**Product**
A palletizing arm with a gripper. It takes building slabs from a conveyor and stacks them on pallets.

**Who needs it**
Builders of slab and packaging lines buy it complete, bolt it down and plug it in. Some will fit their own tool instead of ours. Stacking by hand takes two people and damages edges.

**The work**
- Slabs of 2,440 × 610 × 150 mm, up to 65 kg, with dusty and partly porous faces
- Six slabs a minute, two shifts a day
- Pallets may stand anywhere round the arm
- Slab centres 1.7 to 2.6 m from the turning axis, with the slab lying crosswise
- Pallet deck 0.15 m above the floor, finished stack 2.0 m high
- 100 mm free on each side of a slab
- Each slab laid within 3 mm
- Stack heights vary; an error of 35 mm must not crush a slab
- Slabs stay level, but can be tilted 8° to suit a sloping conveyor

**Ratings and limits**
- 140 kg at the wrist flange, gripper included
- Complete mass under 2.1 t
- Fixed parts within 1.3 × 1.3 m in plan, plugs excluded

**Connections**
- Tool flange to ISO 9409-1-125-6-M10
- 400 V servo supply from a separate cabinet, by plug
- Compressed air at 6 bar
- Can be moved by fork truck or crane

**Environment and safety**
- Indoor hall with slab dust
- If current or air fails, the arm stops and the slab stays held

**Volume and cost**
- 500 a year
- Works cost below €38,000 with gripper, without the cabinet

# The design

## What a slab at 2.6 m asks

The gripped slab's underside hangs about 0.5 m below the flange, and the flange is 215 mm below the pitch axis. To pass 0.1 m over a 2.0 m stack, that axis must rise to 2.81 m. To reach the pallet deck it must sink to 0.86 m.

The links are 1,130 mm and 1,730 mm, with the forearm offset 150 mm upward. At their widest opening they span 2.64 m from the shoulder, which lies 240 mm ahead of the turning axis. The reach is therefore 2.88 m.

Bolted straight to the floor, the shoulder would be 0.72 m up. The far, high corner would then be √(2.36² + 2.09²) = 3.15 m away, out of reach. Longer links would load the first three axes more, so the arm gets a 1.1 m riser. The same corner is then 2.56 m away. The riser is welded from 12 and 25 mm plate, because its walls are flat.

## Keeping weight off the elbow

With the forearm level, the payload and a wrist of about 50 kg give 190 × 9.81 × 1.73 = 3.2 kN m about the elbow. The forearm adds about 0.4.

A motor and reducer at the elbow would be the simplest drive. They weigh 88 kg and would add 1.0 kN m at the shoulder, and the shoulder would also carry the forearm's 3.6. Instead, the third drive sits opposite the second in the turret and turns a 390 mm crank. A link as long as the lower arm passes the motion to the forearm's tail. The second axis then carries only the weight as if it hung at the elbow: about 4.8 kN m with the lower arm level.

The price is force in the link. With the arms closed to 16°, peak torque gives 12,250 / (0.39 × sin 16°) = 114 kN. The pivots therefore run on tapered bearings, on 42CrMo4 pins.

Levelling rods could keep the flange plumb without a motor, but they couldn't tilt a slab. A servo pitch axis does both.

## Five axes and their torque

The first three axes share one type of 5.5 kW motor, and the second and third share one reducer size. This serves the cost aim. Cycloidal reducers are chosen for low lost motion, since one arc minute at 2.88 m is already 0.8 mm.

- **Turret:** 140°/s. With the load drawn in to 2.1 m, a quarter turn in 1.2 s asks about 1,150 kg m² × 4.4 rad/s² = 5.1 kN m, against 7.8 peak. At 2.6 m, load and wrist alone make 190 × 2.6² = 1,280 kg m², so less is left there.
- **Lower arm:** 4.8 kN m static, against 4.9 rated and 12.2 peak.
- **Forearm:** 3.6 kN m, against 4.9 rated.
- **Pitch:** the fastest swing at full reach throws the load outward at 17 m/s². With its centre 0.52 m below the axis, that is 140 × 17.2 × 0.52 = 1.25 kN m, against 600 N m rated and 1,500 peak.
- **Spin:** slab and gripper make about 46 kg m², so the same quarter turn asks 200 N m of 400.

Spring brakes hold the arm. On the second axis, 50 N m × 191.75 = 9.6 kN m, twice the static load.

## Two shafts through the forearm

Two 2.5 kW motors could sit at the wrist, but 20 kg there adds 0.34 kN m at the elbow and widens the wrist beside the stack. They sit behind the elbow and drive two concentric tubes.

The inner tube turns at 3,570 rpm. At 28 × 1.5 mm over 1.73 m it would whirl near 1,500 rpm. A bearing at mid-length halves the span and raises that about fourfold; 5,700 rpm is the estimate for the pair.

The forearm is cast in A356 aluminium, 148 mm across with a 9 mm wall. At the tube's root, 190 × 9.81 × 1.54 = 2.9 kN m gives 22 MPa. Iron of the same section would add 26 kg.

## A full circle with a stop

A fixed stop costs the width of its pin and lug, about 12°. Here a pin in the base meets a lug on a slider, which moves 8° each way before it locks. The turret so covers ±180° and stops at 182°.

The harness passes through the turning axis and twists between clamps 530 mm apart, 340° a metre. The signal cables are of a grade for 360°; how long the loose PTFE motor wires and the air hose bear the twist has to be tested.

## Holding a dusty slab

Vacuum alone is simple: 48 foam cells at 0.6 bar pull 4.3 kN. But dust and pores make it uncertain, above all sideways. Each cell has a 1 mm restrictor, so an open one costs only about 7 l/min, and two jaws grip the edges as well.

Each jaw piston pulls 2,790 mm² × 0.6 N/mm² = 1.67 kN. With a friction of 0.6 on both sides, the pads hold 2.0 kN. Weight, the fastest swing and its ramp of about 12 m/s² together ask √(640² + 1,120² + 780²) = 1.5 kN. That would be a margin of 1.3, where friction grips are usually given 2. With a slab held, the controller therefore keeps sideways acceleration to 11.8 m/s², which asks 1.0 kN and stretches the quarter turn at 2.1 m from 1.2 to 1.3 s. A lever and two tie rods keep the jaws centred.

The open jaws stand 80 mm outside the slab. The deck that carries jaws and suction bar floats 42 mm on four rods, which needs no force sensor.

Jaw and lift valves are bistable, so they stay put without current. A non-return valve keeps the jaws shut without air.

## Making 500 a year

The turret, arm, crank and housings are hollow and curved. At this volume sand casting in ductile iron suits them: patterns are cheap beside dies, and welded boxes would need long fitting. It asks for draft of about 1.2°, 3 mm of stock on machined faces, and openings for the cores. Gears are hobbed, case-hardened and ground. Pins are turned from pre-hardened bar. The gripper is mostly laser-cut aluminium plate, so a line builder's variant needs no tooling.

Motors, reducers, mitre gears, bearings, cylinders, valves and the ejector are bought.

## Building and servicing it

The turret, with its reducer, is lowered onto the base and bolted from below. Lower arm and crank go between the cheeks together, and each shoulder reducer then enters through its cheek. Elbow, link, forearm and wrist follow.

The harness is laid into open clamps, which are then shut. The arm is craned onto two locating pins on the riser, and fork pockets are screwed to its base. The gripper is built apart and goes on last. Grease nipples and plugs serve reducers and pivots from outside.

## Check against the brief

The model that follows still lacks the conduit's new path and covers for the jaws' rails, which must be in before release.

- **Payload:** to be tested. Of the 140 kg, the gripper takes an estimated 75 and the slab 65. That leaves nothing over, so the gripper must be weighed and any excess cut from its plates. By the estimated masses, the lower arm's drive has almost no rated margin when level; its mean torque over the cycle must be worked out from weighed parts.
- **Working space:** met; reach 2.88 m, and all four corners lie within the joint ranges.
- **All-round work:** met, ±180°.
- **Six a minute:** to be tested; the planned cycle is 7.3 s with the slower swing. At full reach pitch exceeds its rated torque even in the slower swing, with 140 × 11.8 × 0.52 = 0.86 kN m, so swings there must stay short.
- **Two shifts:** to be tested. The tail pin's 1 mm fillet sees about 510 MPa at peak link force. Its fatigue, the forearm's, and the lives of reducers and bearings must first be calculated for the cycle's loads.
- **3 mm placing:** to be tested; there are no encoders at the outputs, so lost motion, play and bending from turret to jaws must be added up before release.
- **Side room:** met beside the slab, 80 mm, but missed above it. The conduit's loop reaches about 200 mm out, nearly 0.5 m above the slab, so a much taller stack next to it must stand further off. The loop must instead be led along the slab's length, inside the 100 mm; how long it must be for pitch and spin has to be worked out.
- **Height error:** met, 42 mm of float for 35.
- **Level and 8° tilt:** met toward and away from the arm, 10° each way. A conveyor that slopes across it can't be matched, so the buyer must be asked which way his slopes.
- **Slab grip:** to be tested. The pads' friction of 0.6 is assumed and must be measured on dusty slabs. On a 610 mm slab each piston has 13 mm left, and bending of jaw and deck may use 8 of it.
- **Mass:** met, 1,825 kg estimated of 2,100.
- **Plan size:** met, 1.16 × 1.11 m of 1.3 × 1.3.
- **Flange, supply, air:** met, with six M10 threads on 125 mm round an 80 mm centring bore, a socket for the 400 V supply, and cylinders sized at 6 bar.
- **Handling:** fork pockets and eyebolts are provided; balance on them is to be tested. Two eyebolts may have to bear all 1,825 kg, 913 each if it hangs midway; on a slanted sling an M16 bears 500, so they are M24, which bears 1,290, and stand 50 mm off the fork pockets, which their 90 mm rings clear by 5.
- **Dust:** to be tested; the arm's joints and the ball bushings are sealed, but the jaws' rails lie open and need covers, which aren't in the model yet.
- **Loss of current or air:** provided for, to be tested. How hard the brakes stop a held slab, and how long the trapped air grips it, has to be worked out.
- **Cost:** not costed; prices of bought and made parts must be totalled against the €38,000. Shared motors and reducers, sand castings and laser-cut plate serve it.

The controller also keeps the long gripper off the forearm, riser and floor.

design.py (build123d, millimetres) builds the pieces and their assembly, and ends with product, the parts list, where each made piece names the folder of its shop programs. Part 1 of 6:

FILE: design.py
"""Five-axis palletizing arm for 140 kg, on a riser, with a slab gripper."""

import math
from functools import cache

from build123d import *


# ---------------------------------------------------------------- axes and pose
RISER_H = 1100
SHOULDER_X, SHOULDER_Z = 240, 720
ARM_L, CRANK_L = 1130, 390
FOREARM_L, FOREARM_UP = 1730, 150
FLANGE_DOWN = 215
LEAN, SLOPE = 30, 34.5  # lower arm forward of plumb, forearm below level
LEANS, SLOPES, OPENINGS = (-55, 100), (-8, 104), (16, 128)  # their ranges, and that of the angle between the two arms
OVERRUN, BUFFER_D, BUFFER_H = 1, 50, 15  # J2 and J3 meet rubber buffers so many degrees past their ranges

# ---------------------------------------------------------------- fits and standard parts
STOCK, LEAD_IN, DRAFT = 3, 0.5, 1.2
SLIP, EASY, FREE_PILOT, END_FLOAT = 0.05, 0.02, 0.3, 0.5  # play of pilots, of sliding rings and hubs, of a plate that aligns itself, and behind a free bearing
SNUG, TIGHT, PRESS, SHRINK = 0.01, 0.03, 0.04, 0.08  # interference of ball bearings, of tapered cups and rings in aluminium, of keyed hubs and pressed pins, and of the tail pin, which goes frozen into the bare housing
GLAND_DEEP, CLIP_END, SHIM_T = 2.4, 3, 1  # a gland squeezes a 3 mm O-ring by a fifth
CIRCLIP = {15: (14.3, 1, 18.7), 25: (23.9, 1.2, 29.9), 30: (28.6, 1.5, 35.6)}  # DIN 471 by shaft: groove, thickness, outside
PITCH = {3: 0.5, 4: 0.7, 5: 0.8, 6: 1, 8: 1.25, 10: 1.5, 12: 1.75, 16: 2, 20: 2.5, 24: 3}
CLEARANCE = {3: 3.4, 4: 4.5, 5: 5.5, 6: 6.6, 8: 9, 10: 11, 12: 13.5, 16: 17.5, 20: 22}
HEAD = {3: 5.5, 4: 7, 5: 8.5, 6: 10, 8: 13, 10: 16, 12: 18, 16: 24, 20: 30}
SOCKET = {3: 2.5, 4: 3, 5: 4, 6: 5, 8: 6, 10: 8, 12: 10, 16: 14, 20: 17}
KEY = {15: (5, 5, 3), 24: (8, 7, 4), 25: (8, 7, 4), 35: (10, 8, 5), 45: (8, 7, 4)}  # DIN 6885 by shaft: width, height, depth in the shaft; the hollow 45 takes a small key
BEARING = {"61824": (120, 150, 16), "6020": (100, 150, 24), "32014": (70, 110, 25), "32010": (50, 80, 20), "6910": (50, 72, 12),
           "6815": (75, 95, 10), "6006": (30, 55, 13), "6005": (25, 47, 12), "6202": (15, 35, 11), "6902": (15, 28, 7)}
SEAL = {"Pipe": (90, 110, 12), "Elbow": (70, 100, 10), "Link": (60, 80, 7), "Sleeve": (55, 75, 8), "Stub": (20, 32, 7), "Head": (75, 90, 8)}  # DIN 3760

# ---------------------------------------------------------------- riser and base
RISER_X, RISER_TOP, RISER_FOOT, RISER_WIDE = 60, 800, 1000, 920
RISER_TOP_T, RISER_FOOT_T, RISER_WALL, RISER_DEEP, HATCH_Y = 25, 25, 12, 740, 150
WINDOW_W, WINDOW_H, WINDOW_Z, SIDE_WINDOW_PITCH, WALL_WINDOW_PITCH = 145, 290, 785, 238, 205
BASE_X, BASE_Y, BASE_FOOT, BASE_BLOCK, BASE_ARM, BASE_WALL = 335, 305, 70, 165, 160, 16
BASE_SEAT, BASE_DECK, BASE_NECK_D, BASE_NECK_Z = 185, 162, 420, 264
PANEL_X, PANEL_W, PANEL_H, PANEL_T = -470, 280, 156, 5
POCKET_X, POCKET_Y, POCKET_W, POCKET_H, POCKET_L, POCKET_WALL = 290, 480, 200, 100, 100, 6
BAR_W, BAR_T, BAR_FROM, BAR_TO = 90, 25, 225, 550
LOCATORS, LOCATOR_D, LOCATOR_H, LOCATOR_SHANK = [(230, 205), (-230, -205)], 20, 18, 12  # DIN 6321 pins find the base on the riser

# ---------------------------------------------------------------- turret and shoulder
TURRET_Z, TURRET_D, TURRET_FLOOR, TURRET_SILL, TURRET_WALL = 295, 570, 400, 470, 24
CHEEK_R, CHEEK_IN, CHEEK_OUT, CHEEK_BORE = 224, 188, 255, 340
PLATE_D, PLATE_T, PLATE_BOSS, PLATE_SEAT = 424, 20, 30, -18
HUB_FACE, HUB_FLOOR, HUB_BORE, CARRIER_D = 180, 95, 284, 250  # seats of an RV-500N reducer
J1_FLANGE_Z, J1_CASE_D, J1_CARRIER_D, J1_PILOT = 305, 383, 320, 18  # seats of a hollow RV-320C reducer
J1_MODULE, J1_WHEEL, J1_PINION, J1_GEAR_Z, J1_GEAR_W = 3, 96, 26, 343, 25
J1_MOTOR_ANGLE, J1_MOTOR_Z, J1_BEARING_Z, J1_SEAL_Z = 210, 440, 375, 413
PIPE_D, PIPE_BORE, PIPE_FROM, PIPE_TO = 90, 80, 167, 421
GROMMET_AT, GROMMET_HOLE, ZERO_T = (135, 482), 48, 4
# J1's stop: a pin in the base meets the lug of a slider under the turret's rim, whose lost motion lets the turret pass 180 degrees each way
STOP_R, STOP_ANGLE, STOP_BOSS_Z, STOP_PIN_D, STOP_PIN_L, STOP_PIN_IN = 257, 24, 228, 25, 60, 36
SLIDER_Z, SLIDER_T, SLIDER_W, SLIDER_PLAY, SLIDER_SCREW_ANGLE = 269, 25, 50, 8, 18
SLIDER_SHOULDER, STOP_LUG = (20, 30), (40, 30, 37)
# Motors: flange, its thickness, corner of the body, seat of the brake, black length, length over the red band, cap, spigot, bolt circle, bolt, shaft, its length, its collar
MAIN_MOTOR = dict(side=174, flange=18, corner=52, brake=210, black=245, red=258, cap=30, spigot=114.3, circle=200, bolt=12, shaft=35, out=79, collar=45)
WRIST_MOTOR = dict(side=130, flange=12, corner=40, brake=138, black=138, red=168, cap=10, spigot=110, circle=145, bolt=8, shaft=24, out=58, collar=32)
COLLAR_OUT = 6  # a motor shaft's shoulder stands so far before the flange

# ---------------------------------------------------------------- lower arm, crank and link
# Rows along the arm: z, rear x, front x, near y, far y
ARM_ROWS = [(-196, -34, 34, -183, 158), (-170, -102, 102, -183, 158), (-115, -162, 162, -183, 158), (-50, -192, 192, -183, 158),
            (20, -197, 199, -183, 158), (100, -171, 201, -183, 158), (170, -124, 202, -183, 158), (260, -66, 202, -172, 158),
            (365, -32, 202, -134, 158), (460, -26, 201, -100, 156), (565, -30, 197, -82, 156), (700, -47, 183, -94, 174),
            (845, -68, 151, -126, 216), (970, -84, 119, -148, 235), (1060, -91, 100, -153, 238), (1130, -90, 90, -153, 238),
            (1175, -78, 78, -153, 238), (1203, -53, 53, -153, 238), (1215, -28, 28, -153, 238)]
ARM_WALL, ARM_EDGE, ARM_FOOT_Y = 11, 16, 10
FORK_NEAR, FORK_FAR, FORK_ROOT = (-150, -85), (125, 235), 940
FORK_FILLET, RELIEF_AT, RELIEF_ANGLE, RELIEF_Z = 25, (74, -83), 40, (1030, 1140)
FORK_WALL = 20  # front and back thicken inward at the fork
ELBOW_CAP_D, ELBOW_CAP_T, ELBOW_BEARING_IN, ELBOW_SEAL_IN = 160, 4, 42, 58
LINK_Y, LINK_T, LINK_SHANK, LINK_EYE, LINK_BACK, LINK_FRONT, LINK_SEAT = 80, 64, 48, 54, -138, -30, 4
CRANK_R, CRANK_WEB, CLEVIS_GAP, CLEVIS_WIDE, JOURNAL_D = 170, 77, 70, 116, 100.02
CRANK_EYE, CRANK_ROOT_X, CRANK_ROOT_R = 50, -60, 125
LINK_PIN_D, LINK_PIN_HEAD, PIN_FILLET, CUP_FLOOR, PRELOAD_SHIM_T = 60, 72, 1, 8, 3
PIN_HEAD_T, PIN_FLANGE_D, PIN_FLANGE_T, LINK_LUG = 6, 94, 8, 64
HAND_HOLE_AT, HAND_HOLE_X, HAND_HOLE_LEDGE, HAND_HOLE_R, ARM_COVER_T = (45, 490), -20, 18, 35, 3  # in the arm's back
APRON_AT, APRON_LEAN, APRON_Y, APRON_H, APRON_T = (82, 922), 22, (0, 96), 138, 2

# ---------------------------------------------------------------- elbow housing and forearm
NOSE_R, NOSE_Y, LUG_Y = 72, (-80, 120), (115, 160)
NOSE_BORES, LUG_BOSS = (70, 72), 175
WRIST_MOTOR_X, WRIST_MODULE, GEAR_W = -150, 2, 18  # gearing
PITCH_PINION, PITCH_WHEEL, SPIN_TEETH, SIDE_TEETH = 26, 42, 34, 48
BACKLASH = 0.02  # of each gear, in modules
TUBE_FROM, TUBE_TO, TUBE_D, TUBE_WALL, REAR_FLANGE_D, BACK_FACE_D, FRONT_FLANGE_D = 55, 1535, 148, 9, 230, 185, 176
HUMP_FROM, HUMP_TO, HUMP_TOP, HUMP_W, TRAY_Z, LID_T, GUARD_T = 1315, 1465, 125, 96, 96, 4, 5
SLEEVE_D, SLEEVE_L, COLLAR_D, COLLAR_T, SLEEVE_GLAND = 96, 127, 128, 10, -107
# The two drive shafts, one inside the other, first whirl at 5,700 rpm; they run at 2,300 and 3,570
PITCH_TUBE, SPIN_TUBE = (60, 2), (28, 1.5)  # diameter and wall
STUB_D, STUB_L, STUB_BORE, STUB_COLLAR, STUB_SPIGOT = 45, 32, 30, 23, 15
COUPLING_D, COUPLING_T, COUPLING_NECK, JOURNAL_HALF = 84, 10, 20, 16
MITRE_MODULE, SPIRAL = 2.5, 20  # at this spiral angle the teeth always thrust away from the apex
BIG_MITRE, INPUT_MITRE, SMALL_MITRE = (36, STUB_D, 36, 68), (36, 25, 35, 55), (18, 15, 18, 36)  # teeth, bore, face and back from the apex

# ---------------------------------------------------------------- wrist
NECK_D, NECK_FACE_D, BARREL_D, BARREL_END, PITCH_FACE = 116, 133, 124, -64, 58
RING_D, RING_FROM, RING_TO, RING_BORE, WRIST_HALF = 212, 61, 118, 186, 130
CASE_W, CASE_IN, CASE_OUT, CASE_FLOOR, HEAD_TOP, HEAD_BOTTOM = 122, -68, -124, -93, -100, -160
QUILL_D, QUILL_FROM, QUILL_TO, QUILL_FLANGE_T, QUILL_CIRCLE, QUILL_GLAND = 50, 36, 97, 10, 62, 57
HOLDER_D, HOLDER_SEAT, SPIN_PILOT_D, SPIN_CEILING, SPIN_HOLDER_T = 104, 54, 135, -127, 9
SPIN_OUT, SPIN_CARRIER_D, TOOL_FLANGE_D = -191, 108, 160
HEAD_SEAL_SEAT, PITCH_CARRIER_D, COVER_PILOT = -72, 130, 4
CENTRING_D, CENTRING_DEEP, CENTRING_BORE = 80, 8, 70  # ISO 9409-1-125-6-M10

# ---------------------------------------------------------------- gripper, from the flange face
FRAME_X, FRAME_Y, FRAME_T, FRAME_TOP, FRAME_BOTTOM = 245, 600, 12, -44, -120
CENTRE_Y, CENTRE_T, CROSS_Y, CROSS_BOTTOM = 120, 20, 112.5, -96
LIGHTENING_D, RAIL_PITCH, END_PITCH = 48, 75, 67
GUIDE_X, GUIDE_Y, GUIDE_W, GUIDE_DEEP, GUIDE_BOTTOM, GUIDE_ROD, GUIDE_BUSH_D, FLOAT = 201, 558, 60, 60, -165, 25, 35, 42
GUIDE_BUSH_L = 40
DECK_TOP, DECK_T, DECK_X = -207, 12, 355
SLIDE_Y, SLIDE_H, CARRIAGE_X, CARRIAGE_PLATE_T = 525, 30, (240, 310), 20
JAW_X, JAW_T, JAW_BAND, JAW_TIP, FINGER_W, JAW_STROKE, POST_X = 385, 10, -340, -468, 135, 75, 338
JAW_WINDOW_X, JAW_WINDOW_Y, JAW_WINDOW_R = (235, 335), 475, 25  # the large windows stay off the brake's die
PAD_T, POST_D, POST_FOOT_D, POST_FOOT_T, GUIDE_CAP_T, CAP_DISC_D, CAP_DISC_T = 8, 30, 54, 12, 20, 46, 10
LIFT_Y, LIFT_STROKE = 390, 50
BAR_SIZE, BAR_TOP, BAR_DEEP, SOLE_T, FOAM_T = (180, 840), -263, 16, 3, 12  # the raised suction bar holds a slab 5 below the jaws' screws
CHANNEL_PITCH, SOLE_PITCH = 48, 100
CELL_SIZE, RESTRICTOR_D = (38, 40), 1  # 48 cells pull 4.3 kN at 0.6 bar, and one that lies open leaks only 7 l/min
# Each jaw's oval piston pulls 1,670 N at 6 bar, so the pads hold by 2,000 N, and a 65 kg slab asks 1,000 at the 11.8 m/s2 that the controller allows
JAW_BORE, JAW_ROD, JAW_CYLINDER_W, JAW_CYLINDER_H, JAW_CYLINDER_X, JAW_PISTON_X = (80, 44), 20, 96, 52, (14, 194), (124, 149)
# A lever under the deck and two tie rods keep the jaws equally far from the middle
LEVER_R, LEVER_T, LEVER_BUSH, TIE_ROD_L, TIE_ROD_FLATS = 60, 12, (30, 34, 16), 120, 16
ROD_END_L, BALL_D, BALL_W, BUSH_FLANGE, TIE_WASHER_T = 28, 19, 14, (42, 2), 2

# ---------------------------------------------------------------- worked out
SHOULDER = (SHOULDER_X, SHOULDER_Z)
J1_CENTRES = J1_MODULE * (J1_WHEEL + J1_PINION) / 2
J1_MOTOR_AT = (J1_CENTRES * math.cos(math.radians(J1_MOTOR_ANGLE)), J1_CENTRES * math.sin(math.radians(J1_MOTOR_ANGLE)))
WRIST_CENTRES, SIDE_CENTRES = WRIST_MODULE * SPIN_TEETH, WRIST_MODULE * SIDE_TEETH
NECK_END = TUBE_TO - FOREARM_L
DECK_UNDER, ROD_Z = DECK_TOP - DECK_T, DECK_TOP + JAW_CYLINDER_H / 2
JAW_TOP = DECK_UNDER - SLIDE_H - CARRIAGE_PLATE_T
LEVER_ANGLE = math.degrees(math.acos(JAW_STROKE / 2 / LEVER_R))
LEVER_SEAT = DECK_UNDER - END_FLOAT - LEVER_BUSH[2]
LEVER_UNDER = LEVER_SEAT + BUSH_FLANGE[1]
TIE_Y, TIE_Z = LEVER_R * math.sin(math.radians(LEVER_ANGLE)), LEVER_UNDER - TIE_WASHER_T - BALL_W / 2
J1_STOP = 180 + SLIDER_PLAY - math.degrees(math.asin((STOP_LUG[1] + STOP_PIN_D) / 2 / STOP_R))
FRAME_MID = (FRAME_TOP + FRAME_BOTTOM) / 2
BASE, PIVOT = Pos(0, 0, RISER_H), Pos(SHOULDER_X, 0, SHOULDER_Z)
ARM = BASE * PIVOT * Rot(0, LEAN, 0)
CRANK = BASE * PIVOT * Rot(0, SLOPE, 0)
LINK = CRANK * Pos(-CRANK_L, LINK_Y, 0) * Rot(0, LEAN - SLOPE, 0)
ELBOW = ARM * Pos(0, 0, ARM_L) * Rot(0, SLOPE - LEAN, 0)
FOREARM = ELBOW * Pos(0, 0, FOREARM_UP)
WRIST = FOREARM * Pos(FOREARM_L, 0, 0)
HEAD_AT = WRIST * Rot(0, -SLOPE, 0)
TOOL = HEAD_AT * Pos(0, 0, -FLANGE_DOWN)


# ================================================================ features
# A sketch across X has the coordinates (y, z), across Y (x, z), across Z (x, y); a level is measured along that axis.
AXIS = {"X": Vector(1, 0, 0), "Y": Vector(0, 1, 0), "Z": Vector(0, 0, 1)}
CUT, MID = Mode.SUBTRACT, (0, 0)


def sign(way):
    return -1 if way[0] == "-" else 1


def point(axis, spot, level):
    u, v = spot
    return Vector({"X": (level, u, v), "Y": (u, level, v), "Z": (u, v, level)}[axis[-1]])


def across(axis, level):
    return {"X": Plane.YZ.offset(level), "Y": Plane.XZ.offset(-level), "Z": Plane.XY.offset(level)}[axis]


def facing(way, level, spot=MID):
    """A place whose z points that way."""
    return Plane(point(way, spot, level), AXIS["Y" if way[-1] == "X" else "X"], AXIS[way[-1]] * sign(way)).location


def polar(d, angles, centre=MID):
    return [(centre[0] + d / 2 * math.cos(math.radians(a)), centre[1] + d / 2 * math.sin(math.radians(a))) for a in angles]


def ring(d, count, start=0, centre=MID):
    return polar(d, [start + 360 * k / count for k in range(count)], centre)


def groups(d, middles, count, step):
    return polar(d, [a + step * (k - (count - 1) / 2) for a in middles for k in range(count)])


def four(u, v, centre=MID):
    return [(centre[0] + a * u, centre[1] + b * v) for a, b in ((1, 1), (-1, 1), (-1, -1), (1, -1))]


def row(pitch, count):
    return [pitch * (k - (count - 1) / 2) for k in range(count)]


def rounded(corners, radius):
    """The circles that round an anticlockwise polygon; a corner may name its own radius."""
    circles = []
    for before, corner, after in zip(corners[-1:] + corners[:-1], corners, corners[1:] + corners[:1]):
        r, p = corner[2] if len(corner) > 2 else radius, Vector(corner[:2])
        a, b = (Vector(before[:2]) - p).normalized(), (Vector(after[:2]) - p).normalized()
        centre = p + (a + b).normalized() * (r / math.sin(math.radians(a.get_angle(b)) / 2))
        circles.append((centre.X, centre.Y, math.copysign(r, b.cross(a).Z)))
    return circles


def oblong(u0, u1, v0, v1, radius):
    return rounded([(u0, v0), (u1, v0), (u1, v1), (u0, v1)], radius)


def belt(circles, inset=0):
    """The face within tangents round circles (u, v, radius), anticlockwise; a negative radius is a hollow corner."""
    circles = [(Vector(u, v), r - inset) for u, v, r in circles]
    normals = [math.atan2((b - a).Y, (b - a).X) - math.acos((r - s) / (b - a).length) for (a, r), (b, s) in zip(circles, circles[1:] + circles[:1])]
    edges = []
    for k, (centre, r) in enumerate(circles):
        start, end = (Vector(math.cos(a), math.sin(a)) for a in (normals[k - 1], normals[k]))
        onward, s = circles[(k + 1) % len(circles)]
        edges.append(Edge.make_tangent_arc(centre + start * r, Vector(-start.Y, start.X), centre + end * r))
        edges.append(Edge.make_line(centre + end * r, onward + end * s))
    return Face(Wire(edges))


def sharp(corners):
    return Face(Wire.make_polygon([Vector(c) for c in corners]))


def prism(axis, outline, start, end, mode=Mode.ADD):
    face = outline if isinstance(outline, Face) else belt(outline)
    add(Solid.extrude(across(axis, start) * face, AXIS[axis] * (end - start)), clean=mode == Mode.ADD, mode=mode)


def block(x0, x1, y0, y1, z0, z1, mode=Mode.ADD):
    prism("Z", sharp([(x0, y0), (x1, y0), (x1, y1), (x0, y1)]), z0, z1, mode)


def rods(axis, d, start, end, spots=(MID,), mode=Mode.ADD):
    add([Solid.make_cylinder(d / 2, abs(end - start), Plane(facing(axis, min(start, end), s))) for s in spots], clean=False, mode=mode)


def spun(axis, profile, spots=(MID,), mode=Mode.ADD):
    """Revolves a closed profile of (diameter, level); a third number rounds that corner."""
    face = sharp([(p[0] / 2, 0, p[1]) for p in profile])
    for d, level, radius in (p for p in profile if len(p) > 2):
        face = face.fillet_2d(radius, [face.vertices().sort_by_distance((d / 2, 0, level))[0]])
    solid = Solid.revolve(face, 360, Axis.Z)
    add([facing(axis, 0, s) * solid for s in spots], clean=False, mode=mode)


def turned(start, outside, inside=(), chamfer=LEAD_IN):
    """A round piece along Z from start: each step is (diameter, level of its end); a bore of 0 is solid.
    Outer edges are chamfered, and a third number rounds the corner in which a step ends."""
    def steps(sizes):
        return [Vector(d / 2, z) for (d, end, *_), begin in zip(sizes, [start] + [s[1] for s in sizes]) for z in (begin, end)]
    corners, profile = steps(outside) + steps(inside or [(0, outside[-1][1])])[::-1], []
    for before, p, after in zip(corners[-1:] + corners[:-1], corners, corners[1:] + corners[:1]):
        a, b = before - p, after - p
        broken = chamfer and p.X > 0 and b.cross(a).Z > 0 and min(a.length, b.length) > 2 * chamfer
        profile += [p + a.normalized() * chamfer, p + b.normalized() * chamfer] if broken else [p]
    radii = {step[:2]: step[2:] for step in outside}
    spun("Z", [(2 * p.X, p.Y, *radii.get((2 * p.X, p.Y), ())) for p in profile])


def drafted(axis, circles, parting, *ends, edge=0, draft=DRAFT, mode=Mode.ADD):
    """A cast shape that narrows from the parting to one end or to both, with rounded edges there."""
    levels = sorted([parting, *ends])
    sections = [across(axis, w) * belt(circles, abs(w - parting) * math.tan(math.radians(draft))) for w in levels]
    solid = Solid.make_loft([s.outer_wire() for s in sections], ruled=True) if draft else Solid.extrude(sections[0], AXIS[axis] * (levels[-1] - levels[0]))
    if edge:
        solid = solid.fillet(edge, [e for e in solid.edges() if any(abs(e.center().dot(AXIS[axis]) - w) < 0.01 for w in ends)])
    add(solid, mode=mode)


def bosses(axis, d, start, end, spots, edge=2, mode=Mode.ADD):
    spun(axis, [(0, start), (d + abs(end - start) / 8, start), (d, end, edge), (0, end)], spots, mode)


def even(rows, count):
    """Rows at even steps, on curves that pass through the given ones and never overshoot them."""
    steps = [math.hypot(b[0] - a[0], max(abs(v - u) for u, v in zip(a[1:], b[1:]))) for a, b in zip(rows, rows[1:])]
    rates = [[(v - u) / h for u, v in zip(a, b)] for a, b, h in zip(rows, rows[1:], steps)]
    slopes = [rates[0], *([2 * p * q / (p + q) if p * q > 0 else 0 for p, q in zip(a, b)] for a, b in zip(rates, rates[1:])), rates[-1]]
    out = []
    for i in range(count):
        s, k = i * sum(steps) / (count - 1), 0
        while k < len(steps) - 1 and s > steps[k]:
            s, k = s - steps[k], k + 1
        t, h = s / steps[k], steps[k]
        out.append([(1 + 2 * t) * (1 - t) ** 2 * a + t * (1 - t) ** 2 * h * p + t * t * (3 - 2 * t) * b + t * t * (t - 1) * h * q
                    for a, b, p, q in zip(rows[k], rows[k + 1], slopes[k], slopes[k + 1])])
    return out


class Seat:
    """A stepped bore, machined from one side: from top, each step is (diameter, level of its floor)."""

    def __init__(self, way, spot, top, *steps):
        self.way, self.spot, self.top, self.steps = way, spot, top, steps


def bore(*seats):
    for seat in seats:
        (d, level), out = seat.steps[0], sign(seat.way)
        profile = [(0, seat.top), (d, seat.top), (d, level)]
        for d, floor in seat.steps[1:]:
            profile += [(d + 2 * LEAD_IN, level), (d, level - out * LEAD_IN), (d, floor)]
            level = floor
        spun(seat.way[-1], profile + [(0, level)], [seat.spot], CUT)


class Screws:
    """Screws of one size whose heads bear at a level and face one way; grip is what they pass before their thread."""

    def __init__(self, size, length, grip, way="+Z", level=0, spots=()):
        self.size, self.length, self.grip = size, length, grip
        self.places = [facing(way, level, s) for s in spots]

    def on(self, *places):
        moved = Screws(self.size, self.length, self.grip)
        moved.places = [p * q for p in places for q in self.places]
        return moved

    def where(self, test):
        some = Screws(self.size, self.length, self.grip)
        some.places = [p for p in self.places if test(p.position)]
        return some

    def threads(self):
        return [{"male": False, "d": self.size, "pitch": PITCH[self.size], "from": (p * Pos(0, 0, -self.grip)).position,
                 "to": (p * Pos(0, 0, -self.length - 2 * PITCH[self.size])).position} for p in self.places]


def holes(places, d, top, depth):
    add([Solid.make_cylinder(d / 2, depth, Plane(p * Pos(0, 0, top - depth))) for p in places], clean=False, mode=CUT)


def clear(screws, sunk=0):
    """Clearance holes, with counterbores so deep."""
    holes(screws.places, CLEARANCE[screws.size], 0, screws.grip)
    if sunk:
        holes(screws.places, math.ceil(HEAD[screws.size] + 1.2), sunk, sunk)


def tap(*patterns):
    """Threads two pitches past the screw's tip, and the tap drill three pitches further."""
    tools = []
    for screws in patterns:
        r, pitch = screws.size / 2, PITCH[screws.size]
        end, floor = -screws.length - 2 * pitch, -screws.length - 5 * pitch
        profile = [(0, -screws.grip), (r, -screws.grip), (r, end), (r - pitch / 2, end), (r - pitch / 2, floor), (0, floor)]
        hole = Solid.revolve(sharp([(x, 0, z) for x, z in profile]), 360, Axis.Z)
        tools += [p * hole for p in screws.places]
    add(tools, clean=False, mode=CUT)


def drilled(places, d, depth):
    """Holes that end in the drill's point."""
    with Locations(*places):
        spun("Z", [(0, 0), (d, 0), (d, -depth), (0, -depth - 0.3 * d)], mode=CUT)


def port(plug, depth):
    """A tapped hole whose drill goes on into the room behind it."""
    tap(plug)
    holes(plug.places, plug.size - PITCH[plug.size], 0, depth)


def groove(d, width, start):
    spun("Z", [(d, start), (d + 20, start), (d + 20, start + width), (d, start + width)], mode=CUT)


def clip_groove(shaft, face, way=1):
    """The groove of a circlip that lies against a face, above it or below."""
    d, t, _ = CIRCLIP[shaft]
    groove(d, way * (t + 0.1), face)


def keyway(shaft, start, end):
    width, height, sunk = KEY[shaft]
    block(0, shaft / 2 - sunk + height + 0.3, -width / 2, width / 2, start, end, CUT)


def key_shape(shaft, start, end, mode=Mode.ADD):
    """A round-ended key on the +X side of a shaft along Z, or its seat."""
    width, height, sunk = KEY[shaft]
    prism("X", [(0, start + width / 2, width / 2), (0, end - width / 2, width / 2)], shaft / 2 - sunk, shaft / 2 - sunk + height, mode)


def half_tooth(module, teeth, r, backlash):
    """Half the angle that an involute tooth of 20 degrees takes at radius r."""
    def involute(a):
        return math.tan(a) - a
    pitch_r, angle = module * teeth / 2, math.radians(20)
    return (math.pi * module / 2 - backlash) / (2 * pitch_r) + involute(angle) - involute(math.acos(min(1, pitch_r * math.cos(angle) / r)))


def spur_teeth(module, teeth, start, end):
    """Cuts the gaps of a spur gear along Z; a tooth stands on +X."""
    pitch_r = module * teeth / 2
    root, tip, base = pitch_r - 1.25 * module, pitch_r + 1.1 * module, pitch_r * math.cos(math.radians(20))
    radii = [root] * (base > root) + [max(root, base), pitch_r, tip]
    left, right = ([Vector(r, 0).rotate(Axis.Z, side * (180 / teeth - math.degrees(half_tooth(module, teeth, r, BACKLASH * module)))) for r in radii] for side in (1, -1))
    edges = [Edge.make_three_point_arc(*flank[-3:]) for flank in (left, right)] + [Edge.make_line(left[k], right[k]) for k in (0, -1)]
    edges += [Edge.make_line(*flank[:2]) for flank in (left, right) if base > root]
    gap = Solid.extrude(Pos(0, 0, start) * Face(Wire(edges)), (0, 0, end - start))
    add([Rot(0, 0, 360 * (k + 0.5) / teeth) * gap for k in range(teeth)], clean=False, mode=CUT)


# ================================================================ places, screws and seats
SIDES = ("-Y", "+Y")
CHEEKS = [facing(way, sign(way) * CHEEK_OUT, SHOULDER) * Rot(0, 0, turn) for way, turn in zip(SIDES, (0, 180))]
HUBS = [facing(way, sign(way) * CHEEK_OUT) for way in SIDES]
J1_MOTOR = facing("+Z", J1_MOTOR_Z, J1_MOTOR_AT) * Rot(0, 0, -90)
MAIN_MOTORS = [J1_MOTOR] + [p * Pos(0, 0, PLATE_BOSS) for p in CHEEKS]
WRIST_MOTORS = [facing("-X", WRIST_MOTOR_X, (s * WRIST_CENTRES, FOREARM_UP)) for s in (-1, 1)]
POCKETS = [Rot(0, 0, turn) * Pos(s * POCKET_X, 0, BASE_FOOT) for turn in (0, 180) for s in (1, -1)]
EARS = [facing("-Y", FORK_NEAR[0], (0, ARM_L)), facing("+Y", FORK_FAR[1], (0, ARM_L))]
TAIL_CAP, LINK_PIN = facing("-Y", -LINK_T / 2, (0, ARM_L)), facing("+Y", 0, (-CRANK_L, 0))
BAND = Pos(NOSE_R, 0, 0) * Rot(0, 0, -DRAFT) * Pos(-NOSE_R, 0, 0)
APRON = Pos(APRON_AT[0], 0, APRON_AT[1]) * Rot(0, -APRON_LEAN, 0)
STOP_PIN_AT, SLIDER = facing("+Z", STOP_BOSS_Z, *polar(2 * STOP_R, [STOP_ANGLE])), Rot(0, 0, STOP_ANGLE + 180)
LOCATOR_HOLES, LOCATOR_DEEP = [facing("-Z", 0, s) for s in LOCATORS], LOCATOR_H + 3
SHAFT_ENDS = [facing("-X", TUBE_FROM - SLEEVE_L), facing("+X", TUBE_TO + SLEEVE_L)]
QUILLS = [facing("-Y", 0) * Rot(0, 0, 45), facing("-Y", 0, (0, -SIDE_CENTRES)) * Rot(0, 0, 60)]
PITCH_HOLDER, SPIN_HOLDER = facing("+Y", 0), facing("-Z", -SIDE_CENTRES)
GROMMETS = [facing(way, sign(way) * (CHEEK_OUT + STOCK), GROMMET_AT) for way in SIDES]


def crank_buffer(turn, along):
    """The foot of a buffer that touches the crank's upper edge, or with a turn of 180 its lower one."""
    taper = math.degrees(math.asin((CRANK_ROOT_R - CRANK_EYE) / (CRANK_L + CRANK_ROOT_X)))
    return Pos(CRANK_ROOT_X, 108, 0) * Rot(turn, 0, 0) * Rot(0, -taper, 0) * facing("-Z", CRANK_ROOT_R + BUFFER_H, (-along, 0))


# The arm's front meets two buffers on the sill, and a dog on its foot a third; the crank meets one on the turret and one on the arm
DOG, DOG_Y, DOG_R, SILL_BUFFER_Y = Rot(0, 72, 0), -150, 246, (-66, 2)
FRONT_STOP, REAR_STOP = PIVOT * Rot(0, LEANS[1] + OVERRUN, 0), PIVOT * Rot(0, LEANS[0] - OVERRUN, 0) * DOG
SILL_PAD = ARM_ROWS[5][2] + BUFFER_H
CRANK_STOP = PIVOT * Rot(0, SLOPES[0] - OVERRUN, 0) * crank_buffer(180, 120)
BUFFER_STUD = Screws(10, 12, 0, spots=[MID])
TURRET_BUFFERS = BUFFER_STUD.on(*(FRONT_STOP * facing("-X", SILL_PAD, (y, 150)) for y in SILL_BUFFER_Y), REAR_STOP * facing("-X", BUFFER_H, (DOG_Y, 17 - DOG_R)), CRANK_STOP)
ARM_BUFFER = BUFFER_STUD.on(Rot(0, 90 - OPENINGS[0] + OVERRUN, 0) * crank_buffer(0, 138) * Pos(0, 0, 0.4) * Rot(DRAFT, 1.1, 0))  # square to the cast face
# With the arms wide open, a buffer under the elbow's tail meets the arm's back, square to the cast face and over a rib
BACK_STOP_X, BACK_STOP_Y, BACK_STOP_Z = -79.4, 150, 966
OPEN_STOP = Rot(0, OPENINGS[1] + OVERRUN - 90, 0) * Pos(BACK_STOP_X, 0, BACK_STOP_Z - ARM_L) * Rot(0, -6, 0) * Pos(-BUFFER_H, 0, 0)
ELBOW_BUFFER = BUFFER_STUD.on(OPEN_STOP * Pos(0, BACK_STOP_Y, 0) * Rot(0, 0, DRAFT) * facing("+X", 0))


def motor_screws(motor, length):
    return Screws(motor["bolt"], length, motor["flange"], "+Z", motor["flange"], ring(motor["circle"], 4, 45))


# Screws of class 12.9 in the arm and 8.8 in riser and gripper, all set with threadlocker; plugs and nipples with thread sealant.
# Those that bear on aluminium, go into it or hold a pinion are tightened as class 8.8.
BASE_SCREWS = Screws(20, 90, BASE_FOOT, "+Z", BASE_FOOT, four(290, 197) + four(207, 265))
POCKET_SCREWS = Screws(16, 50, BAR_T, "+Z", BAR_T, [(-20, 262), (20, 262)])
EYEBOLT = Screws(24, 36, 0, "+Z", BAR_T, [(0, 330)])
PANEL_SCREWS = Screws(6, 16, PANEL_T, "-X", PANEL_X - PANEL_T, four(PANEL_W / 2 - 13, 56, (0, PANEL_H / 2)))
J1_CARRIER_SCREWS = Screws(16, 45, BASE_SEAT - BASE_DECK, "-Z", BASE_DECK, ring(250, 12, 15))
J1_CASE_SCREWS = Screws(12, 45, 25, "-Z", J1_FLANGE_Z - 25, ring(415, 16, J1_MOTOR_ANGLE + 180 / 16))
CENTRE_GEAR_SCREWS = Screws(8, 25, 14, "+Z", J1_GEAR_Z + 14, ring(150, 6))
MAIN_MOTOR_SCREWS, WRIST_MOTOR_SCREWS = motor_screws(MAIN_MOTOR, 35), motor_screws(WRIST_MOTOR, 25)
CHEEK_SCREWS = Screws(12, 30, 10, "+Z", 10, ring(380, 14, 90))
CARRIER_SCREWS = Screws(12, 70, PLATE_BOSS - PLATE_SEAT, "+Z", PLATE_BOSS, groups(224, (0, 90, 180, 270), 5, 11))
HUB_SCREWS = Screws(12, 50, 30, "+Z", HUB_FACE + 30 - CHEEK_OUT, ring(304, 20))
DRAW_SCREW = Screws(12, 110, 94, "-Z", -MAIN_MOTOR["out"] - 94, [MID])  # holds a reducer's input gear on its motor
# End screws clamp the pinions against their shafts' shoulders, each through a thick washer
J1_PINION_SEAT, J1_WASHER_T, PINION_L, WASHER_T = 75, 10, 58, 6
J1_END_SCREW, WRIST_END_SCREW = (Screws(motor["bolt"], length, COLLAR_OUT + stack - motor["out"], "-Z", -COLLAR_OUT - stack, [MID])
                                 for motor, length, stack in ((MAIN_MOTOR, 30, J1_PINION_SEAT + J1_WASHER_T), (WRIST_MOTOR, 25, PINION_L + WASHER_T)))
PLATE_HOLES = Screws(8, 10, 0, "+Z", PLATE_T, groups(392, (0, 180), 3, 5.5) + ring(384, 2, 80))
GROMMET_SCREWS = Screws(6, 12, 4, "+Z", 4, [(-36, 0), (36, 0)]).on(Rot(0, 0, -24))
# Grease enters behind each shoulder reducer, at the arm's foot or the crank's hub, passes through it, and leaves by the motor plate's plugs
GREASE_ANGLES, GREASE_WAY_D, GREASE_WAY_L, GREASE_ROOM = (213, 33), 8, 86, 10
ARM_NIPPLE = Screws(8, 8, 0, "-X", -194.5, [(-HUB_FLOOR - GREASE_ROOM / 2, 20)])
CRANK_NIPPLE = Screws(8, 8, 0, "+X", CRANK_R - 0.3, [(HUB_FLOOR + GREASE_ROOM / 2, 0)]).on(Rot(0, 22, 0))
GREASE_PLUGS = Screws(8, 8, 0, "+Z", PLATE_BOSS, polar(264, GREASE_ANGLES))
GREASE_WAYS = [Rot(0, 0, a) * Pos(54, 0, -7) * Rot(0, -102, 0) for a in GREASE_ANGLES]  # from the plate's bore out to the plugs
J1_NIPPLE = Screws(8, 8, 0, "+Z", TURRET_FLOOR + STOCK, [(150, 0)])
DRAIN_FROM, DRAIN_TO, DRAIN_Z = 63, 254, 174  # J1's old grease leaves through the deck, at the far side of the base
J1_DRAIN, DRAIN_WELL = Screws(16, 16, 0, "+Y", DRAIN_TO, [(0, DRAIN_Z)]), facing("+Z", BASE_SEAT, (0, DRAIN_FROM))
ELBOW_NIPPLE = Screws(8, 8, 0, "+Y", NOSE_Y[1] + 2, [(-25, 125)])
# The pivots' grease enters between the link's cones and behind the elbow's; their seals face outward and let the old grease out, as does the tail pin's plug
LINK_NIPPLES = Screws(8, 8, 0, "+Z", LINK_LUG, [MID]).on(Rot(180, 0, 0), Pos(0, 0, ARM_L))
EAR_NIPPLES = Screws(8, 8, 0, spots=[MID]).on(facing("-X", -86.3, (FORK_NEAR[0] + 11, ARM_L)), facing("-X", -84, (FORK_FAR[1] - 11, ARM_L)))
# The wrist's grease enters at each reducer's output, passes through it and its holder, and leaves by the plug of the barrel or the head; J5 drains at the flange
COVER_NIPPLE, FEED_D = Screws(8, 8, 0, "+Z", WRIST_HALF, [(24, 0)]), 4
FLANGE_PORT_ANGLES, FLANGE_PORT_Z, FLANGE_PORT_DEEP, WELL_R = (-45, -135), 20, 22, 19
FLANGE_PORTS = Screws(8, 8, 0, "+X", TOOL_FLANGE_D / 2, [(0, FLANGE_PORT_Z)]).on(*(Rot(0, 0, a) for a in FLANGE_PORT_ANGLES))
FLANGE_WELLS = [facing("+Z", SPIN_OUT + FLANGE_DOWN, s) for s in polar(2 * WELL_R, FLANGE_PORT_ANGLES)], 5, 6  # places, diameter and depth
PITCH_WAYS = [facing("-Z", HOLDER_SEAT - 3, s) for s in ring(70, 4)], 8, 20
SPIN_WAYS = [facing("-Z", -SIDE_CENTRES - SPIN_CEILING, s) for s in ring(46, 4)], 5, 20
BARREL_PORT, HEAD_PORT = Screws(8, 8, 0, "+Z", BARREL_D / 2, [(0, -25)]), Screws(8, 8, 0, "-X", -94, [(0, -124)])
CAP_SCREWS = Screws(5, 12, ELBOW_CAP_T, "+Z", ELBOW_CAP_T, ring(144, 4, 45))
TAIL_CAP_SCREWS = Screws(4, 16, 10, "+Z", 10, ring(92, 4, 45))
CRANK_PIN_SCREW = Screws(16, 35, CUP_FLOOR + PRELOAD_SHIM_T, "-Z", LINK_Y - CLEVIS_WIDE / 2, [MID])
PIN_FLANGE_SCREWS = Screws(6, 20, PIN_FLANGE_T, "+Z", LINK_Y + CLEVIS_WIDE / 2 + PIN_FLANGE_T, ring(80, 4, 45))
CRANK_PULLER, TAIL_PULLER = (Screws(16, 20, 0, "+Z", top, [MID]) for top in (LINK_Y + CLEVIS_WIDE / 2 + PIN_FLANGE_T, LUG_BOSS + PIN_HEAD_T))
APRON_SCREWS = Screws(5, 10, APRON_T, "+Z", APRON_T, [(14, APRON_Y[0] + 18), (14, APRON_Y[1] - 18)])
GUARD_SCREWS = Screws(6, 16, GUARD_T, "-X", -300 - GUARD_T, [(-90, -35), (-90, 20)])
BAND_SCREWS = Screws(5, 10, 2, "+X", NOSE_R + 2, [(-60, 0), (-20, 0)])
FOREARM_WASHER_T = 2
FOREARM_SCREWS = Screws(10, 45, 23 + FOREARM_WASHER_T, "+X", TUBE_FROM + 23 + FOREARM_WASHER_T, ring(206, 14))
FOREARM_BACK = TUBE_FROM + FOREARM_SCREWS.grip - FOREARM_WASHER_T
SLEEVE_SCREWS = Screws(5, 16, COLLAR_T / 2, "+Z", -SLEEVE_L, ring(112, 6))
COUPLING_SCREWS = Screws(5, 20, COUPLING_T, "+Z", COUPLING_T, ring(72, 3, 30))  # three from each side
QUILL_SCREWS = Screws(5, 35, QUILL_TO - 6 + BARREL_END, "+Z", QUILL_TO - 6, ring(QUILL_CIRCLE, 4))
QUILL_WASHERS = Screws(QUILL_SCREWS.size, 0, QUILL_SCREWS.grip - 1, "+Z", -1, [MID]).on(*QUILL_SCREWS.places)  # seats of the bonded seals under their heads
LOWER_QUILL_SCREWS = Screws(5, 16, QUILL_FLANGE_T - 5, "+Z", QUILL_TO - 5, ring(QUILL_CIRCLE, 4))
PITCH_HOLDER_SCREWS = Screws(4, 16, 9, "+Z", HOLDER_SEAT + 9, ring(114, 4, 45))
SPIN_HOLDER_SCREWS = Screws(4, 12, 5, "+Z", 5 - SIDE_CENTRES - SPIN_CEILING, ring(100, 4, 45))
FOREARM_PLUG = Screws(10, 10, 0, "-Y", -67, [(1488, 0)])
SMALL_FOREARM_HOLES = [Screws(5, 6, 0, "-Y", -HUMP_W / 2, [(HUMP_FROM + 3, 114), (HUMP_TO - 3, 114)]), Screws(6, 10, 0, "+X", FOREARM_BACK, ring(206, 2, 116))]
NECK_PAD_HOLES = Screws(4, 5, 0, "-Y", -90, [(NECK_END + 16, z) for z in (-34, -18, 18, 34)])
NECK_SCREWS = Screws(8, 50, 30, "+X", NECK_END + 30, groups(148, (0, 90, 180, 270), 4, 13))
STRIP_SCREWS = Screws(6, 12, 2, "+Z", TRAY_Z + 2, [(x, 0) for x in (380, 660, 930)])
TRAY_SCREWS = Screws(6, 12, 3, "+Z", TRAY_Z + 3, four(60, 50, (1060, 0)))
SPARE_FOREARM_HOLES = Screws(8, 10, 0, "+Z", 70, four(72, 52, (447, 0)))
LID_SCREWS = Screws(5, 12, LID_T, "+Z", HUMP_TOP + LID_T, four(62, 38, ((HUMP_FROM + HUMP_TO) / 2, 0)))
PITCH_CASE_SCREWS = Screws(8, 35, 20, "-Y", PITCH_FACE - 20, groups(167, (0, 110, 250), 4, 11))
PITCH_CARRIER_SCREWS = Screws(10, 25, 8, "+Y", RING_TO + 2, ring(96, 9))
RING_SCREWS = Screws(5, 16, 7, "+Y", RING_TO + 7, ring(198, 16))
SIDE_COVER_SCREWS = Screws(5, 16, 6, "-Y", -WRIST_HALF, four(36, 95, (0, -SIDE_CENTRES / 2)) + [(s * 47, -SIDE_CENTRES / 2) for s in (1, -1)])
SIDE_PLUG = Screws(8, 6, 0, "-Y", -WRIST_HALF, [(0, 22)])
SPIN_CASE_SCREWS = Screws(8, 30, 16, "-Z", HEAD_BOTTOM - 16, ring(160, 8, 22.5))
FLANGE_SCREWS = Screws(8, 20, 8, "-Z", SPIN_OUT - 8, ring(64, 12))
TOOL_SCREWS = Screws(10, 35, CENTRE_T, "-Z", -CENTRE_T, ring(125, 6))  # ISO 9409-1-125-6-M10
TOOL_DOWEL = polar(125, [90])  # midway between two threads
ZERO_SCREWS = Screws(5, 12, ZERO_T, "-Z", TURRET_Z - ZERO_T, [(260, -30), (260, 30)])
SLIDER_SCREWS = Screws(16, SLIDER_SHOULDER[1] + 22, SLIDER_SHOULDER[1], "-Z", SLIDER_Z, groups(2 * STOP_R, [0], 2, 2 * SLIDER_SCREW_ANGLE)).on(SLIDER)  # ISO 7379
# What holds the harness: a clamp at each end of the stretch that twists on the J1 axis, and posts for ties
POST_H, ARM_POST_AT, TOP_POST_AT = 60, (HAND_HOLE_AT[0] - 5, HAND_HOLE_AT[1]), (-128, 0)
TWIST_FROM, TWIST_TO, HARNESS_D, BLOCK_H, BLOCK_W, BRACKET_T, MAST_Y = 125, 655, 27, 58, 30, 5, -18
HARNESS_CLAMPS = [facing("-X", BLOCK_H / 2, (0, TWIST_FROM - BLOCK_W / 2)), facing("+Y", MAST_Y - BLOCK_H / 2, (0, TWIST_TO + BLOCK_W / 2))]
HARNESS_CLAMP_SCREWS = Screws(6, 65, BLOCK_H, "+Z", BLOCK_H, [(-26, 0), (26, 0)])
BRACKET_SCREWS = Screws(6, 16, BRACKET_T, "-Z", BASE_DECK - BRACKET_T, [(70, -22), (70, 22)])
MAST_SCREWS = Screws(8, 16, BRACKET_T, "+Z", TURRET_FLOOR + STOCK + BRACKET_T, [(-13, -116), (-13, -138)])
BASE_POST = Screws(8, 12, 0, "-Z", BASE_BLOCK - BASE_WALL, [(-238, -30)])
EARTH_SCREW = Screws(6, 10, 1, "-Z", BASE_BLOCK - BASE_WALL - 1, [(-230, 85)])
TURRET_POSTS = Screws(8, 12, 0, "+Z", TURRET_FLOOR + STOCK, [(-160, 70), (82, -40)])
ARM_POST = Screws(8, 12, 0, "-X", 150, [ARM_POST_AT])
ARM_COVER_SCREWS = Screws(6, 10, ARM_COVER_T, "-X", HAND_HOLE_X - ARM_COVER_T, four(52, 72, HAND_HOLE_AT))
SHELF_POST, TOP_POST = Screws(8, 20, 0, "-Z", 26, [(-140, -15)]), Screws(8, 12, 0, "+Z", 238, [TOP_POST_AT])

BASE_SEATS = [Seat("+Z", MID, BASE_SEAT + 12, (J1_CARRIER_D + 30, BASE_SEAT + 5), (J1_CARRIER_D, BASE_SEAT), (151, BASE_SEAT - GLAND_DEEP),
                   (PIPE_D, PIPE_FROM), (PIPE_BORE, BASE_DECK - 6)),
              Seat("-Z", MID, BASE_DECK - 6, (290, BASE_DECK))] + [Seat("+Z", s, BASE_FOOT + 6, (240, BASE_FOOT)) for s in four(300, 290)]
TURRET_SEATS = [Seat("-Z", MID, TURRET_Z - 3, (446, J1_FLANGE_Z), (J1_CASE_D, J1_FLANGE_Z + J1_PILOT + 2)),
                Seat("-Z", MID, J1_BEARING_Z - 6, (180, J1_BEARING_Z), (150 + EASY, J1_BEARING_Z + 16 + END_FLOAT), (138, J1_BEARING_Z + 19)),
                Seat("+Z", MID, J1_SEAL_Z + 6, (120, J1_SEAL_Z), (110, J1_SEAL_Z - 12), (98, J1_BEARING_Z + 16)),
                Seat("+Z", J1_MOTOR_AT, J1_MOTOR_Z + 6, (122, J1_MOTOR_Z - GLAND_DEEP), (MAIN_MOTOR["spigot"], J1_MOTOR_Z - 20)),
                *(Seat(way, SHOULDER, sign(way) * (CHEEK_OUT + 6), (PLATE_D + 4, sign(way) * CHEEK_OUT), (CHEEK_BORE, sign(way) * (CHEEK_OUT - 26))) for way in SIDES)]

ARM_SEATS = [Seat("-Y", MID, -HUB_FACE - 6, (345, -HUB_FACE), (HUB_BORE, -HUB_FACE + 30)),
             Seat("+Y", MID, ARM_FOOT_Y + 6, (180, ARM_FOOT_Y), (150 + EASY, ARM_FOOT_Y - 24 - END_FLOAT), (138, ARM_FOOT_Y - 36)),
             *(Seat(way, (0, ARM_L), face + sign(way) * 6, (ELBOW_CAP_D + 4, face), (110 - TIGHT, face - sign(way) * ELBOW_BEARING_IN),
                    (100, face - sign(way) * ELBOW_SEAL_IN)) for way, face in zip(SIDES, (FORK_NEAR[0], FORK_FAR[1])))]
CRANK_SEATS = [Seat("+Y", MID, HUB_FACE + 6, (2 * CRANK_R + 4, HUB_FACE), (HUB_BORE, HUB_FLOOR)),
               Seat("+Y", (-CRANK_L, 0), LINK_Y + CLEVIS_WIDE / 2 + 4, (PIN_FLANGE_D + 6, LINK_Y + CLEVIS_WIDE / 2), (LINK_PIN_D, LINK_Y - CLEVIS_WIDE / 2))]
LINK_SEATS = [Seat(way, (0, z), sign(way) * (LINK_T / 2 + 6), (2 * LINK_EYE, sign(way) * LINK_T / 2), (80 - TIGHT, sign(way) * LINK_SEAT), (72, -sign(way)))
              for way in SIDES for z in (0, ARM_L)]
ELBOW_SEATS = [Seat("+X", (0, FOREARM_UP), TUBE_FROM + 22, (REAR_FLANGE_D + 4, TUBE_FROM), (COLLAR_D, TUBE_FROM - COLLAR_T / 2 - END_FLOAT), (SLEEVE_D, -5)),
               *(Seat("-X", (s * WRIST_CENTRES, FOREARM_UP), WRIST_MOTOR_X - 6, (118, WRIST_MOTOR_X + GLAND_DEEP), (WRIST_MOTOR["spigot"], WRIST_MOTOR_X + 16)) for s in (-1, 1)),
               *(Seat(way, MID, y + sign(way) * 6, (100, y), (d, y - sign(way) * 55)) for way, y, d in zip(SIDES, NOSE_Y, NOSE_BORES)),
               Seat("+Y", (-CRANK_L, 0), LUG_BOSS + 6, (LINK_PIN_HEAD + 6, LUG_BOSS), (LINK_PIN_D, LUG_Y[0] - 1))]
FOREARM_SEATS = [Seat("-X", MID, TUBE_FROM - 6, (REAR_FLANGE_D + 4, TUBE_FROM), (COLLAR_D, TUBE_FROM + COLLAR_T / 2)),
                 Seat("+X", MID, TUBE_TO + 6, (FRONT_FLANGE_D + 4, TUBE_TO), (COLLAR_D, TUBE_TO - COLLAR_T / 2))]
WRIST_SEATS = [Seat("-X", MID, NECK_END - 6, (FRONT_FLANGE_D, NECK_END), (COLLAR_D, NECK_END + COLLAR_T / 2 + END_FLOAT), (SLEEVE_D, NECK_END + 60)),
               Seat("+Y", MID, PITCH_FACE + 6, (196, PITCH_FACE), (150, HOLDER_SEAT), (HOLDER_D, HOLDER_SEAT - 6)),
               Seat("-Y", MID, BARREL_END - 6, (BARREL_D, BARREL_END), (QUILL_D, BARREL_END + 28))]
HEAD_SEATS = [Seat("+Y", MID, RING_TO + 6, (RING_D + 4, RING_TO), (RING_BORE, RING_FROM - 1)),
              Seat("-Y", MID, CASE_OUT - 6, (104, CASE_FLOOR), (95 - SNUG, CASE_FLOOR + 10 + END_FLOAT), (SEAL["Head"][1], HEAD_SEAL_SEAT), (82, CASE_IN + 1)),
              Seat("-Y", (0, -SIDE_CENTRES), CASE_OUT - 6, (104, CASE_FLOOR), (78, QUILL_FLANGE_T - QUILL_TO), (QUILL_D, -12)),
              Seat("-Z", MID, HEAD_BOTTOM - 6, (192, HEAD_BOTTOM), (SPIN_PILOT_D, SPIN_CEILING), (54, HEAD_BOTTOM + 52))]


# ================================================================ castings
# Each has a body as it is cast, with machining stock, and the room that its cores leave.
def base_cross(inset=0):
    quarter = [(BASE_X - inset, BASE_ARM - inset), (215 - inset / 2, BASE_ARM - inset), (BASE_ARM - inset, 215 - inset / 2), (BASE_ARM - inset, BASE_Y - inset)]
    half = quarter + [(-x, y) for x, y in quarter[::-1]]
    return rounded(half + [(-x, -y) for x, y in half], 24)


@cache
def base_body():
    with BuildPart() as body:
        drafted("Z", oblong(-BASE_X + 4, BASE_X - 4, -BASE_Y + 4, BASE_Y - 4, 20), -STOCK, BASE_FOOT + STOCK, draft=2)
        drafted("Z", base_cross(), -STOCK, BASE_BLOCK, edge=10, draft=2)
        drafted("Z", oblong(PANEL_X - 5.5, -200, -PANEL_W / 2 - 8, PANEL_W / 2 + 8, 12), -STOCK, PANEL_H + 4, edge=4)
        spun("Z", [(0, 150), (510, 150), (504, 190, 10), (BASE_NECK_D + 4, 194, 10), (BASE_NECK_D, BASE_NECK_Z, 3),
                   (J1_CASE_D + 13, BASE_NECK_Z, 3), (J1_CASE_D + 9, BASE_SEAT + 8, 3), (0, BASE_SEAT + 8)])
        drafted("Z", oblong(202, 320, 60, 148, 25), 150, STOP_BOSS_Z, edge=14, draft=4)
    return body.part


@cache
def base_room():
    with BuildPart() as room:
        drafted("Z", base_cross(BASE_WALL), -10, BASE_BLOCK - BASE_WALL, edge=8, draft=2)
        block(BASE_X - 46, BASE_X, -40, 40, -20, 112, CUT)
        rods("Z", 420, 100, BASE_DECK - STOCK)
        rods("Z", PIPE_BORE - 2 * STOCK, 100, BASE_SEAT + 20)
        prism("X", oblong(-PANEL_W / 2 + 24, PANEL_W / 2 - 24, 18, PANEL_H - 12, 10), PANEL_X - 30, -250)
        prism("X", oblong(-22, 22, -30, 95, 8), BASE_X - 30, BASE_X + 10)  # locating notch
    return room.part


def make_base():
    with BuildPart() as part:
        add(base_body())
        add(base_room(), mode=CUT)
        block(-500, 400, -400, 400, -10, 0, CUT)
        block(PANEL_X - 20, PANEL_X, -200, 200, -10, 200, CUT)
        bore(*BASE_SEATS)
        clear(BASE_SCREWS)
        clear(J1_CARRIER_SCREWS)
        tap(POCKET_SCREWS.on(*POCKETS), PANEL_SCREWS, BASE_POST, EARTH_SCREW, BRACKET_SCREWS)
        port(J1_DRAIN, DRAIN_TO - DRAIN_FROM + 4)
        spun("Y", [(0, DRAIN_FROM - 8.2), (14, DRAIN_FROM - 4), (0, DRAIN_FROM)], [(0, DRAIN_Z)], CUT)  # the drill's point
        holes([DRAIN_WELL], 9, 0, BASE_SEAT - DRAIN_Z)
        holes([STOP_PIN_AT], STOP_PIN_D, 0, STOP_PIN_IN)
        holes(LOCATOR_HOLES, LOCATOR_D, 0, LOCATOR_DEEP)
    return part.part


TURRET_SIDE = [(-235, 327, 30), (255, 347, 50), (292, 492, 120), (*SHOULDER, CHEEK_R), (-140, 760, -155), (-165, 547, -100), (-235, 417, 30)]
TURRET_PADS = [oblong(222, 330, 398, 492, 12), oblong(85, 165, 378, 422, 12)]
TURRET_PAD_HOLES = [Screws(10, 14, 0, way, sign(way) * (CHEEK_OUT + 11), four(34, 28, (276, 445)) + [(105, 400), (145, 400)]) for way in SIDES]
